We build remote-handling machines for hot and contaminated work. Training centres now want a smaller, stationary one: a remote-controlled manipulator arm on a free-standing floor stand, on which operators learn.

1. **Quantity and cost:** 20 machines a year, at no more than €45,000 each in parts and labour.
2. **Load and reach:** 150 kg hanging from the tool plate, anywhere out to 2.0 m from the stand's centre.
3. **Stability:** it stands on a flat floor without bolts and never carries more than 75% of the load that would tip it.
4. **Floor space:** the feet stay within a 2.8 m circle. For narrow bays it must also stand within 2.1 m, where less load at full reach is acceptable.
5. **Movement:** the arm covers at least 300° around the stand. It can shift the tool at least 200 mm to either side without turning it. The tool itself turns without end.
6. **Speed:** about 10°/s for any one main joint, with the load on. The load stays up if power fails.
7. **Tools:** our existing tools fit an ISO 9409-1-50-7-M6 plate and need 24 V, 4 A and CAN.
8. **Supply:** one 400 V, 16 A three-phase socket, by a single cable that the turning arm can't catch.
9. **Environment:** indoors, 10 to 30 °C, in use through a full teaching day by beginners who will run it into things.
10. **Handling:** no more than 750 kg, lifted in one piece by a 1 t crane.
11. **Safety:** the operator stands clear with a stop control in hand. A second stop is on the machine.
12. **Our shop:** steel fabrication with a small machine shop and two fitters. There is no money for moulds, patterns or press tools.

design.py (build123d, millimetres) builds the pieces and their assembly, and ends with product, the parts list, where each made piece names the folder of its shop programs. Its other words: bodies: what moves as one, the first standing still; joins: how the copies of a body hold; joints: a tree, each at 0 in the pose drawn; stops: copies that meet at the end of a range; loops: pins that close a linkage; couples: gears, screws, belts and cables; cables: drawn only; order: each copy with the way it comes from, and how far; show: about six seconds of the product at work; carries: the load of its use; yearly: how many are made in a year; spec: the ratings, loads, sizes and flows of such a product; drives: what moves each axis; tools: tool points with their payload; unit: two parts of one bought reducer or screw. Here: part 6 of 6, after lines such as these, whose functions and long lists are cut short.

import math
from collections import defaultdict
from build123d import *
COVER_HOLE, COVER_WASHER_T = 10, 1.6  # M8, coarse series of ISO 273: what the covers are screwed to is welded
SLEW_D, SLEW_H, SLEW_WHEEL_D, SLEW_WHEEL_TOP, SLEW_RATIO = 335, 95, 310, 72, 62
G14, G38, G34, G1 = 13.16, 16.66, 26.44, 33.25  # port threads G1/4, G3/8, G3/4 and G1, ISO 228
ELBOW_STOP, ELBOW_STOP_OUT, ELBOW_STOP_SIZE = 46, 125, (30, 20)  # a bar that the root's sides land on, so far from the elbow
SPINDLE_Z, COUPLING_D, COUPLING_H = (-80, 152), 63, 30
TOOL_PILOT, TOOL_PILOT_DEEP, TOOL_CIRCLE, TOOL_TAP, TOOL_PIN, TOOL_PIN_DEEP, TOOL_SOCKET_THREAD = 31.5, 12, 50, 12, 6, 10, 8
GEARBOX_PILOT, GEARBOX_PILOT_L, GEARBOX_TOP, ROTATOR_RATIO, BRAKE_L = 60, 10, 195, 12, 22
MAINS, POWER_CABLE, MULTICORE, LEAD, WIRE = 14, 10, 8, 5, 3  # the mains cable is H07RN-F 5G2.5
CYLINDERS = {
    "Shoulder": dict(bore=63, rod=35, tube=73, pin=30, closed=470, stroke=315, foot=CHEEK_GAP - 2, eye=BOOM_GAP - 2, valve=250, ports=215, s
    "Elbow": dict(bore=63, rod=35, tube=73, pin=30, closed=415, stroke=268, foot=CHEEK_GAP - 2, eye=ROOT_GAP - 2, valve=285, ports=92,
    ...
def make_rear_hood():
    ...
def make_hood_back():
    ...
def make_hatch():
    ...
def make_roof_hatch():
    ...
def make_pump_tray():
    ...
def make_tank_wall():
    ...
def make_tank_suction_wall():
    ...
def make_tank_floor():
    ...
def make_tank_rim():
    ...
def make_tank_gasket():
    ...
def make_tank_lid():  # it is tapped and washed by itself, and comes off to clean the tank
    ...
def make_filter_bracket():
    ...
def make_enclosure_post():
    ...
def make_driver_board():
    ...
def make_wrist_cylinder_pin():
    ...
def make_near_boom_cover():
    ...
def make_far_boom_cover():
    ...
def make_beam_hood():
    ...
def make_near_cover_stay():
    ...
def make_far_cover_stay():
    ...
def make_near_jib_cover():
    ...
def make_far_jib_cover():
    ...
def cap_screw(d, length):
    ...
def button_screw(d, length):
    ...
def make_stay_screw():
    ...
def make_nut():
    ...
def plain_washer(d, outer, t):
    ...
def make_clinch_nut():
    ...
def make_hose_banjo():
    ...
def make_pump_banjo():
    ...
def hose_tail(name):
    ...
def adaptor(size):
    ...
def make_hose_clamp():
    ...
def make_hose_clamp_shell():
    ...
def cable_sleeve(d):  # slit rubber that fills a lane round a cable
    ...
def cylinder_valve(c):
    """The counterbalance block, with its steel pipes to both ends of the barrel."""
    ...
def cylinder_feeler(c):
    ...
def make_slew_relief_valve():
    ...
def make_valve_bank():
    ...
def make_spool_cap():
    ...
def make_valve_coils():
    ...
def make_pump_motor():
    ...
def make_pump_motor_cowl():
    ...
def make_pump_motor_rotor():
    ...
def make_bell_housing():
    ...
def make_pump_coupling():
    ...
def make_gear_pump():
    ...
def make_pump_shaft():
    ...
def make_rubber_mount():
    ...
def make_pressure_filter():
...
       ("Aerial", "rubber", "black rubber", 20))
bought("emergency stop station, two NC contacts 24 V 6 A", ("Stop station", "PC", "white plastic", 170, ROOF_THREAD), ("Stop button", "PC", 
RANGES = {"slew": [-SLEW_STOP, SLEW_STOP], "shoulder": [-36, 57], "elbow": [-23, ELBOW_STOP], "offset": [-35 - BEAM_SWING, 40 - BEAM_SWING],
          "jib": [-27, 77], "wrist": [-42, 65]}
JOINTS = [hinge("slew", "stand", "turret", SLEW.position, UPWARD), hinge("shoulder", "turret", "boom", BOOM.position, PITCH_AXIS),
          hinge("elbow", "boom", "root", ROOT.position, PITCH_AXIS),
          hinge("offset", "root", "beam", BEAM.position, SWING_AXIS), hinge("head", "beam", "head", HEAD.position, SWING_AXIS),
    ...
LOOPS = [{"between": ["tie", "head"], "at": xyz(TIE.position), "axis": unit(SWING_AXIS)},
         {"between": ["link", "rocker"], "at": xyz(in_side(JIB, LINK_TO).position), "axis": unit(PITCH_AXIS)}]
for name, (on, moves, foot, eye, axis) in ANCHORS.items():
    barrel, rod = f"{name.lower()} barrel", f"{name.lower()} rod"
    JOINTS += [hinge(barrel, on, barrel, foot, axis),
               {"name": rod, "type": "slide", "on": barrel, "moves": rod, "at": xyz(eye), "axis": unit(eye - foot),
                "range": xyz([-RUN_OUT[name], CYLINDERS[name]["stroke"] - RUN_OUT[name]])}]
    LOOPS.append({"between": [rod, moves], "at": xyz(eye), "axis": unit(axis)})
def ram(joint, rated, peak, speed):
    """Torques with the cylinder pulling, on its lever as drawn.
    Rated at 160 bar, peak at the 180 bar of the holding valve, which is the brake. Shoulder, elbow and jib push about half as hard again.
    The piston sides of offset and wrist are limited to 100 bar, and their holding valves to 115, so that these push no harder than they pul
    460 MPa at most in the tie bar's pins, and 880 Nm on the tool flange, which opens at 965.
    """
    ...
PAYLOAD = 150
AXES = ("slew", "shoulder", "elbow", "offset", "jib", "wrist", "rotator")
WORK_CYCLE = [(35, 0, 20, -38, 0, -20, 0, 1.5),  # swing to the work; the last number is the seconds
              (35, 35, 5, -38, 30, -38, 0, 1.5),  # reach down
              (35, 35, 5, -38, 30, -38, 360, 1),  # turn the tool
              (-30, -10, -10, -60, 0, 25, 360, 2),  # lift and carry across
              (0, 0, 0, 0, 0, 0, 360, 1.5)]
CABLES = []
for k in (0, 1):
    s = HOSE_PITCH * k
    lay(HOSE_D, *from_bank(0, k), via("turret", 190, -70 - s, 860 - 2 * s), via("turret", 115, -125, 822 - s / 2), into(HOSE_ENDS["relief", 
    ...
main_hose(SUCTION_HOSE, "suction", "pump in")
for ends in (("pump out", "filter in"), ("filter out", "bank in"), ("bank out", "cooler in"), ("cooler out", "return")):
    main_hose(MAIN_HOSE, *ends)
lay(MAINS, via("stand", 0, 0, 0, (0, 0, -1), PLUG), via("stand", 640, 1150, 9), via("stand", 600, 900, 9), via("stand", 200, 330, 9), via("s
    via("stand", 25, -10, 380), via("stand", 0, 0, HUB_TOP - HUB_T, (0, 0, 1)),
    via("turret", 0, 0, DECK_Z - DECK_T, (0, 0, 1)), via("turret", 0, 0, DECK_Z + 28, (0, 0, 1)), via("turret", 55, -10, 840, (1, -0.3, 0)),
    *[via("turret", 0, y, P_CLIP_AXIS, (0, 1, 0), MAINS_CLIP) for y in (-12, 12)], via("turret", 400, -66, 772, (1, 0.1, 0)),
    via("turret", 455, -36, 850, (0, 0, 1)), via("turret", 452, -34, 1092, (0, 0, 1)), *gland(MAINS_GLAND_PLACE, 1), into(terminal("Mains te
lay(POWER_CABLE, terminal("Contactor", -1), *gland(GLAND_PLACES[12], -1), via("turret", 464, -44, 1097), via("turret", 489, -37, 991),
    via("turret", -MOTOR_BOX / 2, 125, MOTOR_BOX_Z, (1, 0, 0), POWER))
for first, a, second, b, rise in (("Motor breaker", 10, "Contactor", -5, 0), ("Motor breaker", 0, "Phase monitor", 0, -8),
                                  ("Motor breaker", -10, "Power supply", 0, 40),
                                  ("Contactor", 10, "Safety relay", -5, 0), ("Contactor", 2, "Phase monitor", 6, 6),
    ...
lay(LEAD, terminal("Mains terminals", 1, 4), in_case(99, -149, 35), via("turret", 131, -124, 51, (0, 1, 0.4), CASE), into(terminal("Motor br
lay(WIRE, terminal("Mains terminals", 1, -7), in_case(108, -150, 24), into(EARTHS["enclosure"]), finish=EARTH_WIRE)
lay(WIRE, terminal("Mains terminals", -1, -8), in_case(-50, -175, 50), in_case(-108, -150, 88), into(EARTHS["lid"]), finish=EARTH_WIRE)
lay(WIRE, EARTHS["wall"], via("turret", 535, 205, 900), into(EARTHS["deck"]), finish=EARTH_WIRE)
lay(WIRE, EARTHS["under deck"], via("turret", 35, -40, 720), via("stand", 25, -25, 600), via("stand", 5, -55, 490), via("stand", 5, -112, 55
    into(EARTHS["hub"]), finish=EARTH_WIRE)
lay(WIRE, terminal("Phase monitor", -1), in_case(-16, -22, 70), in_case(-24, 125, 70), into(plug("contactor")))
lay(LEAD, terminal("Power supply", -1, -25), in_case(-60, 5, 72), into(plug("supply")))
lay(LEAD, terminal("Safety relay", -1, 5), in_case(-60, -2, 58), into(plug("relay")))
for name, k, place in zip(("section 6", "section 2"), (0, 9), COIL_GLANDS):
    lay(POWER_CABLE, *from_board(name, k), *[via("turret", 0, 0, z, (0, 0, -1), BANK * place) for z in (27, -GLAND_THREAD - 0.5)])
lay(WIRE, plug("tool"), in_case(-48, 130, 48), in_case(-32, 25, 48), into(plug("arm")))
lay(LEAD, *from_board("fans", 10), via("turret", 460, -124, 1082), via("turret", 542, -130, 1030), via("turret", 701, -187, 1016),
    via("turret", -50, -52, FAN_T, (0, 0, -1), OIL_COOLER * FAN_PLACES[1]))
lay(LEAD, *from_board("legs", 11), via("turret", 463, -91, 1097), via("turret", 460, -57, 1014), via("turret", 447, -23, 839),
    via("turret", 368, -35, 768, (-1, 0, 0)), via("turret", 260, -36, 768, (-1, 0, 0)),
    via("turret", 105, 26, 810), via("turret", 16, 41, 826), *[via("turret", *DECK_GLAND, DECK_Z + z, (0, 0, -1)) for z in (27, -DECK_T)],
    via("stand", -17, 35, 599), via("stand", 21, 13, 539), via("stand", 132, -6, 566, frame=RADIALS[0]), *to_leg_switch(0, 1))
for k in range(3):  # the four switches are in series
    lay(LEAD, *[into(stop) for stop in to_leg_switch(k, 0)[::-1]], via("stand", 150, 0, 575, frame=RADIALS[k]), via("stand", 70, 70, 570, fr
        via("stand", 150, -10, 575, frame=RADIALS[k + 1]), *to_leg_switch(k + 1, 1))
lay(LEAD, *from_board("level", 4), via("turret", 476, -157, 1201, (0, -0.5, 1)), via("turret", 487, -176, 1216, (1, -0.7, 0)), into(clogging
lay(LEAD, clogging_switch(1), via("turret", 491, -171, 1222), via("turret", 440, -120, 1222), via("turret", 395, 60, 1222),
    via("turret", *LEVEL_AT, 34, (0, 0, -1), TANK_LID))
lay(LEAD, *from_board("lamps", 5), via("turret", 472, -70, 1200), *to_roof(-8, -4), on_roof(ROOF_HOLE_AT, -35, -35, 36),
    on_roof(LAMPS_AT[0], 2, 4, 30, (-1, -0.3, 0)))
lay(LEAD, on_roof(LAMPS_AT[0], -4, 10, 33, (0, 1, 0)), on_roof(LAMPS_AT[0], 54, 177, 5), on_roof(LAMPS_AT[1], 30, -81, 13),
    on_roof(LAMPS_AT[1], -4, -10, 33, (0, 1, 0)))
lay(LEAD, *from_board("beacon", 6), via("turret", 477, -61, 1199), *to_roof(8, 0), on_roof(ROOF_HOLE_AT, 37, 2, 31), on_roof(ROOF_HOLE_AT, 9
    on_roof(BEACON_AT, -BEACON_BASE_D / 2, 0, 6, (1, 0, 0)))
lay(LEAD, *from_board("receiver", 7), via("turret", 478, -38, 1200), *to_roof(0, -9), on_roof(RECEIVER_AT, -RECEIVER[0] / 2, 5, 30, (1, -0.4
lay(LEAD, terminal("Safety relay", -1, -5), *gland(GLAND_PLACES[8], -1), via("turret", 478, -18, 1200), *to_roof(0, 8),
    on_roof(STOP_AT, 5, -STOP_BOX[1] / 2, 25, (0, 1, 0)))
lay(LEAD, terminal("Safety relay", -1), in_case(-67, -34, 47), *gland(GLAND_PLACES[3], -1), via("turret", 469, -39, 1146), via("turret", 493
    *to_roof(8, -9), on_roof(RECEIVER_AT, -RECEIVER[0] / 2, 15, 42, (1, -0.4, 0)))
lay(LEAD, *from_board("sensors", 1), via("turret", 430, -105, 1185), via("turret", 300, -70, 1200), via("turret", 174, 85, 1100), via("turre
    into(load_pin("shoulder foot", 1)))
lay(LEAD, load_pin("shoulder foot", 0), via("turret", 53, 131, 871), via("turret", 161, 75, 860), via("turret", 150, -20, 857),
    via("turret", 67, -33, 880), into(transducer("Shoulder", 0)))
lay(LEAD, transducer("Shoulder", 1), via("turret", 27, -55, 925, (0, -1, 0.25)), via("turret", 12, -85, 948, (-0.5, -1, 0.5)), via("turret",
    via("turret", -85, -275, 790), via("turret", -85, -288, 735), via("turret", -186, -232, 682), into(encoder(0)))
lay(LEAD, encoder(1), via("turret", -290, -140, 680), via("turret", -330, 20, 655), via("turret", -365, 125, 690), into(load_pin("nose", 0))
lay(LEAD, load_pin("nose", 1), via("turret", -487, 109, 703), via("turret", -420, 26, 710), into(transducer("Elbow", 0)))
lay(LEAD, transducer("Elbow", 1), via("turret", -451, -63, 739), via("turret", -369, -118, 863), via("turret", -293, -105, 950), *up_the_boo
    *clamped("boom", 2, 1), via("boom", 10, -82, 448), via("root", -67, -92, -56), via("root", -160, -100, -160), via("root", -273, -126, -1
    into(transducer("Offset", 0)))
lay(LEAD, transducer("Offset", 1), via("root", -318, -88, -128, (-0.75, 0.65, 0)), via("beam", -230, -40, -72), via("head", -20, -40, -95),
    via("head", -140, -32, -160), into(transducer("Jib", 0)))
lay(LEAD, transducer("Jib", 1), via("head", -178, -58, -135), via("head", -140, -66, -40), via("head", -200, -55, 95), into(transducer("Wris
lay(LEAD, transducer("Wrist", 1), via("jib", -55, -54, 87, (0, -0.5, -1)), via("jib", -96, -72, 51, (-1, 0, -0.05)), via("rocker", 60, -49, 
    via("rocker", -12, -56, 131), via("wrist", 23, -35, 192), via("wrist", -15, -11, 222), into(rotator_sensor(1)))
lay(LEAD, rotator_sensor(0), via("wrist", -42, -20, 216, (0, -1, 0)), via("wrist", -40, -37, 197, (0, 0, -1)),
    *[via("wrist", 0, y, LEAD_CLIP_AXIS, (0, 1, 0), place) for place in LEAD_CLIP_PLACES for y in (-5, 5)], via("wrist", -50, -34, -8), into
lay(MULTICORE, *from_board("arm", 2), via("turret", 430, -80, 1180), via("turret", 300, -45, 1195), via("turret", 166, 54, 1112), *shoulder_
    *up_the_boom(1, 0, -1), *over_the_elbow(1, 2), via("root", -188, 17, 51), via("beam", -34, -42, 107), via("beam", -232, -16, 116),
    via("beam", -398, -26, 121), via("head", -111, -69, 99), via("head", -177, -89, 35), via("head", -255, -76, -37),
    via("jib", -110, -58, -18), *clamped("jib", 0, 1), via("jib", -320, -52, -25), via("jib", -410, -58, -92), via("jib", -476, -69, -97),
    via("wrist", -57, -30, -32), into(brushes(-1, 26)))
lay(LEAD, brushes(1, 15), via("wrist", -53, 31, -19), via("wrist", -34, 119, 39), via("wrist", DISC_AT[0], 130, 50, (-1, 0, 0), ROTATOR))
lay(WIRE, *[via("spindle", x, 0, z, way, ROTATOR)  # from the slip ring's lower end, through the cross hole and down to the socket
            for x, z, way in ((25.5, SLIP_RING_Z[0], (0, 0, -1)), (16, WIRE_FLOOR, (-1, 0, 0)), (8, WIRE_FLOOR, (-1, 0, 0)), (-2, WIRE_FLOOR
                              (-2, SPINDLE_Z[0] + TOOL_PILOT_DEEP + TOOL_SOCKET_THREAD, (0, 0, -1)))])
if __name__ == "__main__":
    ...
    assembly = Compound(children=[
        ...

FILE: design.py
        *copies("Wrist feeler", cylinder_feeler(CYLINDERS["Wrist"])),  # Wrist feeler
        *copies("Wrist holding valve", cylinder_valve(CYLINDERS["Wrist"])),  # Wrist holding valve
        *copies("Wrist cylinder pin", make_wrist_cylinder_pin()),  # Wrist cylinder pin
        *copies("Tank floor", make_tank_floor()),  # Tank floor
        *copies("Tank wall", make_tank_wall()),  # Tank wall
        *copies("Tank suction wall", make_tank_suction_wall()),  # Tank suction wall
        *copies("Tank rim", make_tank_rim()),  # Tank rim
        *copies("Tank socket", make_tank_socket()),  # Tank socket
        *copies("Drain plug", make_drain_plug()),  # Drain plug
        *copies("Sight glass", make_sight_glass()),  # Sight glass
        *copies("Tank gasket", make_tank_gasket()),  # Tank gasket
        *copies("Screw M6x20", cap_screw(6, 20)),  # Screw M6x20
        *copies("Tank lid", make_tank_lid()),  # Tank lid
        *copies("Suction pipe", make_suction_pipe()),  # Suction pipe
        *copies("Filler cap", make_filler_cap()),  # Filler cap
        *copies("Level switch", make_level_switch()),  # Level switch
        *copies("Return filter", make_return_filter()),  # Return filter
        *copies("Return filter cover", make_return_filter_cover()),  # Return filter cover
        *copies("Screw M6x16", cap_screw(6, 16)),  # Screw M6x16
        *copies("Rubber mount", make_rubber_mount()),  # Rubber mount
        *copies("Pump tray", make_pump_tray()),  # Pump tray
        *copies("Nut M8", make_nut()),  # Nut M8
        *copies("Pump motor", make_pump_motor()),  # Pump motor
        *copies("Pump motor cowl", make_pump_motor_cowl()),  # Pump motor cowl
        *copies("Pump motor rotor", make_pump_motor_rotor()),  # Pump motor rotor
        *copies("Pump coupling", make_pump_coupling()),  # Pump coupling
        *copies("Bell housing", make_bell_housing()),  # Bell housing
        *copies("Screw M8x25", cap_screw(8, 25)),  # Screw M8x25
        *copies("Gear pump", make_gear_pump()),  # Gear pump
        *copies("Pump shaft", make_pump_shaft()),  # Pump shaft
        *copies("Screw M10x30", cap_screw(10, 30)),  # Screw M10x30
        *copies("Screw M8x20", cap_screw(8, 20)),  # Screw M8x20
        *copies("Valve bank", make_valve_bank()),  # Valve bank
        *copies("Spool cap", make_spool_cap()),  # Spool cap
        *copies("Valve coils", make_valve_coils()),  # Valve coils
        *copies("Screw M10x25", cap_screw(10, 25)),  # Screw M10x25
        *copies("Slew relief valve", make_slew_relief_valve()),  # Slew relief valve
        *copies("Screw M8x40", cap_screw(8, 40)),  # Screw M8x40
        *copies("Oil cooler", make_oil_cooler()),  # Oil cooler
        *copies("Cooler fan", make_cooler_fan()),  # Cooler fan
        *copies("Port adaptor", adaptor(G14)),  # Port adaptor
        *copies("Main adaptor", adaptor(G38)),  # Main adaptor
        *copies("Suction adaptor", adaptor(G34)),  # Suction adaptor
        *copies("Bent hose end", hose_tail("Bent hose end")),  # Bent hose end
        *copies("Straight hose end", hose_tail("Straight hose end")),  # Straight hose end
        *copies("Hose banjo", make_hose_banjo()),  # Hose banjo
        *copies("Hose elbow", hose_tail("Hose elbow")),  # Hose elbow
        *copies("Main hose end", hose_tail("Main hose end")),  # Main hose end
        *copies("Bent main end", hose_tail("Bent main end")),  # Bent main end
        *copies("Main elbow", hose_tail("Main elbow")),  # Main elbow
        *copies("Suction elbow", hose_tail("Suction elbow")),  # Suction elbow
        *copies("Pump banjo", make_pump_banjo()),  # Pump banjo
        *copies("Pressure filter", make_pressure_filter()),  # Pressure filter
        *copies("Pressure filter bowl", make_pressure_filter_bowl()),  # Pressure filter bowl
        *copies("Filter bracket", make_filter_bracket()),  # Filter bracket
        *copies("Hose clamp", make_hose_clamp()),  # Hose clamp
        *copies("Hose clamp shell", make_hose_clamp_shell()),  # Hose clamp shell
        *copies("Cable sleeve 5", cable_sleeve(LEAD)),  # Cable sleeve 5
        *copies("Cable sleeve 8", cable_sleeve(MULTICORE)),  # Cable sleeve 8
        *copies("Screw M6x45", cap_screw(6, 45)),  # Screw M6x45
        *copies("Hose tie", make_hose_tie()),  # Hose tie
        *copies("Enclosure post", make_enclosure_post()),  # Enclosure post
        *copies("Enclosure", make_enclosure()),  # Enclosure
        *copies("DIN rail", make_din_rail()),  # DIN rail
        *copies("Button screw M5x8", button_screw(5, 8)),  # Button screw M5x8
        *copies("Mains terminals", din_unit("Mains terminals")),  # Mains terminals
        *copies("Motor breaker", din_unit("Motor breaker")),  # Motor breaker
        *copies("Contactor", din_unit("Contactor")),  # Contactor
        *copies("Phase monitor", din_unit("Phase monitor")),  # Phase monitor
        *copies("Safety relay", din_unit("Safety relay")),  # Safety relay
        *copies("Power supply", din_unit("Power supply")),  # Power supply
        *copies("Driver board", make_driver_board()),  # Driver board
        *copies("Screw M3x8", cap_screw(3, 8)),  # Screw M3x8
        *copies("Enclosure lid", make_enclosure_lid()),  # Enclosure lid
        *copies("Button screw M5x12", button_screw(5, 12)),  # Button screw M5x12
        *copies("Rear hood", make_rear_hood()),  # Rear hood
        *copies("Hood back", make_hood_back()),  # Hood back
        *copies("Clinch nut", make_clinch_nut()),  # Clinch nut
        *copies("Hatch", make_hatch()),  # Hatch
        *copies("Roof hatch", make_roof_hatch()),  # Roof hatch
        *copies("Roof grommet", make_roof_grommet()),  # Roof grommet
        *copies("Work lamp", make_work_lamp()),  # Work lamp
        *copies("Work lamp lens", make_work_lamp_lens()),  # Work lamp lens
        *copies("Beacon base", make_beacon_base()),  # Beacon base
        *copies("Beacon lens", make_beacon_lens()),  # Beacon lens
        *copies("Radio receiver", make_radio_receiver()),  # Radio receiver
        *copies("Aerial", make_aerial()),  # Aerial
        *copies("Stop station", make_stop_station()),  # Stop station
        *copies("Stop button", make_stop_button()),  # Stop button
        *copies("Hood screw", button_screw(8, 12)),  # Hood screw
        *copies("Button screw M8x12", button_screw(8, 12)),  # Button screw M8x12
        *copies("Near boom cover", make_near_boom_cover()),  # Near boom cover
        *copies("Cover washer", plain_washer(8, 16, COVER_WASHER_T)),  # Cover washer
        *copies("Button screw M8x16", button_screw(8, 16)),  # Button screw M8x16
        *copies("Near cover stay", make_near_cover_stay()),  # Near cover stay
        *copies("Stay screw", make_stay_screw()),  # Stay screw
        *copies("Near jib cover", make_near_jib_cover()),  # Near jib cover
        *copies("Far boom cover", make_far_boom_cover()),  # Far boom cover
        *copies("Far cover stay", make_far_cover_stay()),  # Far cover stay
        *copies("Far jib cover", make_far_jib_cover()),  # Far jib cover
        *copies("Beam hood", make_beam_hood()),  # Beam hood
        *copies("Mains plug", make_mains_plug()),  # Mains plug
    ])

product = {
    "name": "Hydraulic remote manipulator on a four-leg stand",
    "yearly": 20,
    "pieces": PIECES,
    "bodies": dict(BODIES),  # legs fold, inner legs slide and feet tilt when it is set up; pinned, they count as the stand
    "joins": JOINS,
    "joints": JOINTS,
    "stops": [*[{"joint": "slew", "at": at, "between": ["Slew stop lug-1", "Slew stop block-1"]} for at in RANGES["slew"]],
              {"joint": "elbow", "at": ELBOW_STOP, "between": ["Root side-1", "Elbow stop-1"]}],
    "loops": LOOPS,
    "couples": [{"follows": "slew worm", "drive": "slew", "ratio": SLEW_RATIO, "between": ["Slew worm-1", "Slew ring-1"], "unit": True},
                {"follows": "sun", "drive": "rotator", "ratio": ROTATOR_RATIO, "between": ["Sun shaft-1", "Planet carrier-1"], "unit": True}],
    "drives": [{"joint": "slew", "by": ["Slew motor-1", "Slew motor shaft-1"], "rated": 1500, "peak": 3000, "speed": 10, "brake": True},
               ram("shoulder", 7400, 8300, 10), ram("elbow", 7400, 8300, 10) | {"with": "shoulder"}, ram("offset", 2100, 2400, 12), ram("jib", 2000, 2300, 12),
               ram("wrist", 900, 1000, 15),
               {"joint": "rotator", "by": ["Rotator motor-1", "Sun shaft-1"], "rated": 220, "peak": 270, "speed": 60, "brake": True},
               {"joint": "pump", "by": ["Pump motor-1", "Pump motor rotor-1"], "rated": 26.5, "peak": 60, "speed": 8640}],
    "tools": [{"on": "Rotator spindle-1", "at": xyz(point(ROTATOR, z=SPINDLE_Z[0])), "payload_kg": PAYLOAD}],
    "carries": [{"on": ["Rotator spindle-1"], "newtons": 10 * PAYLOAD}],
    "cables": CABLES,
    "order": ORDER,
    "show": [{"move": dict(zip(AXES, pose)) | {"pump": 720 * k}, "seconds": seconds} for k, (*pose, seconds) in enumerate(WORK_CYCLE, 1)],
    "spec": {"grams": 650000,
             "loads": [{"in": "Tank lid-1", "bar": 0.3}],  # the tank breathes through its filler cap
             "volts": 400, "watts": 5000, "mates": [["Rotator spindle-1", f"PCD {TOOL_CIRCLE}"]]},
}
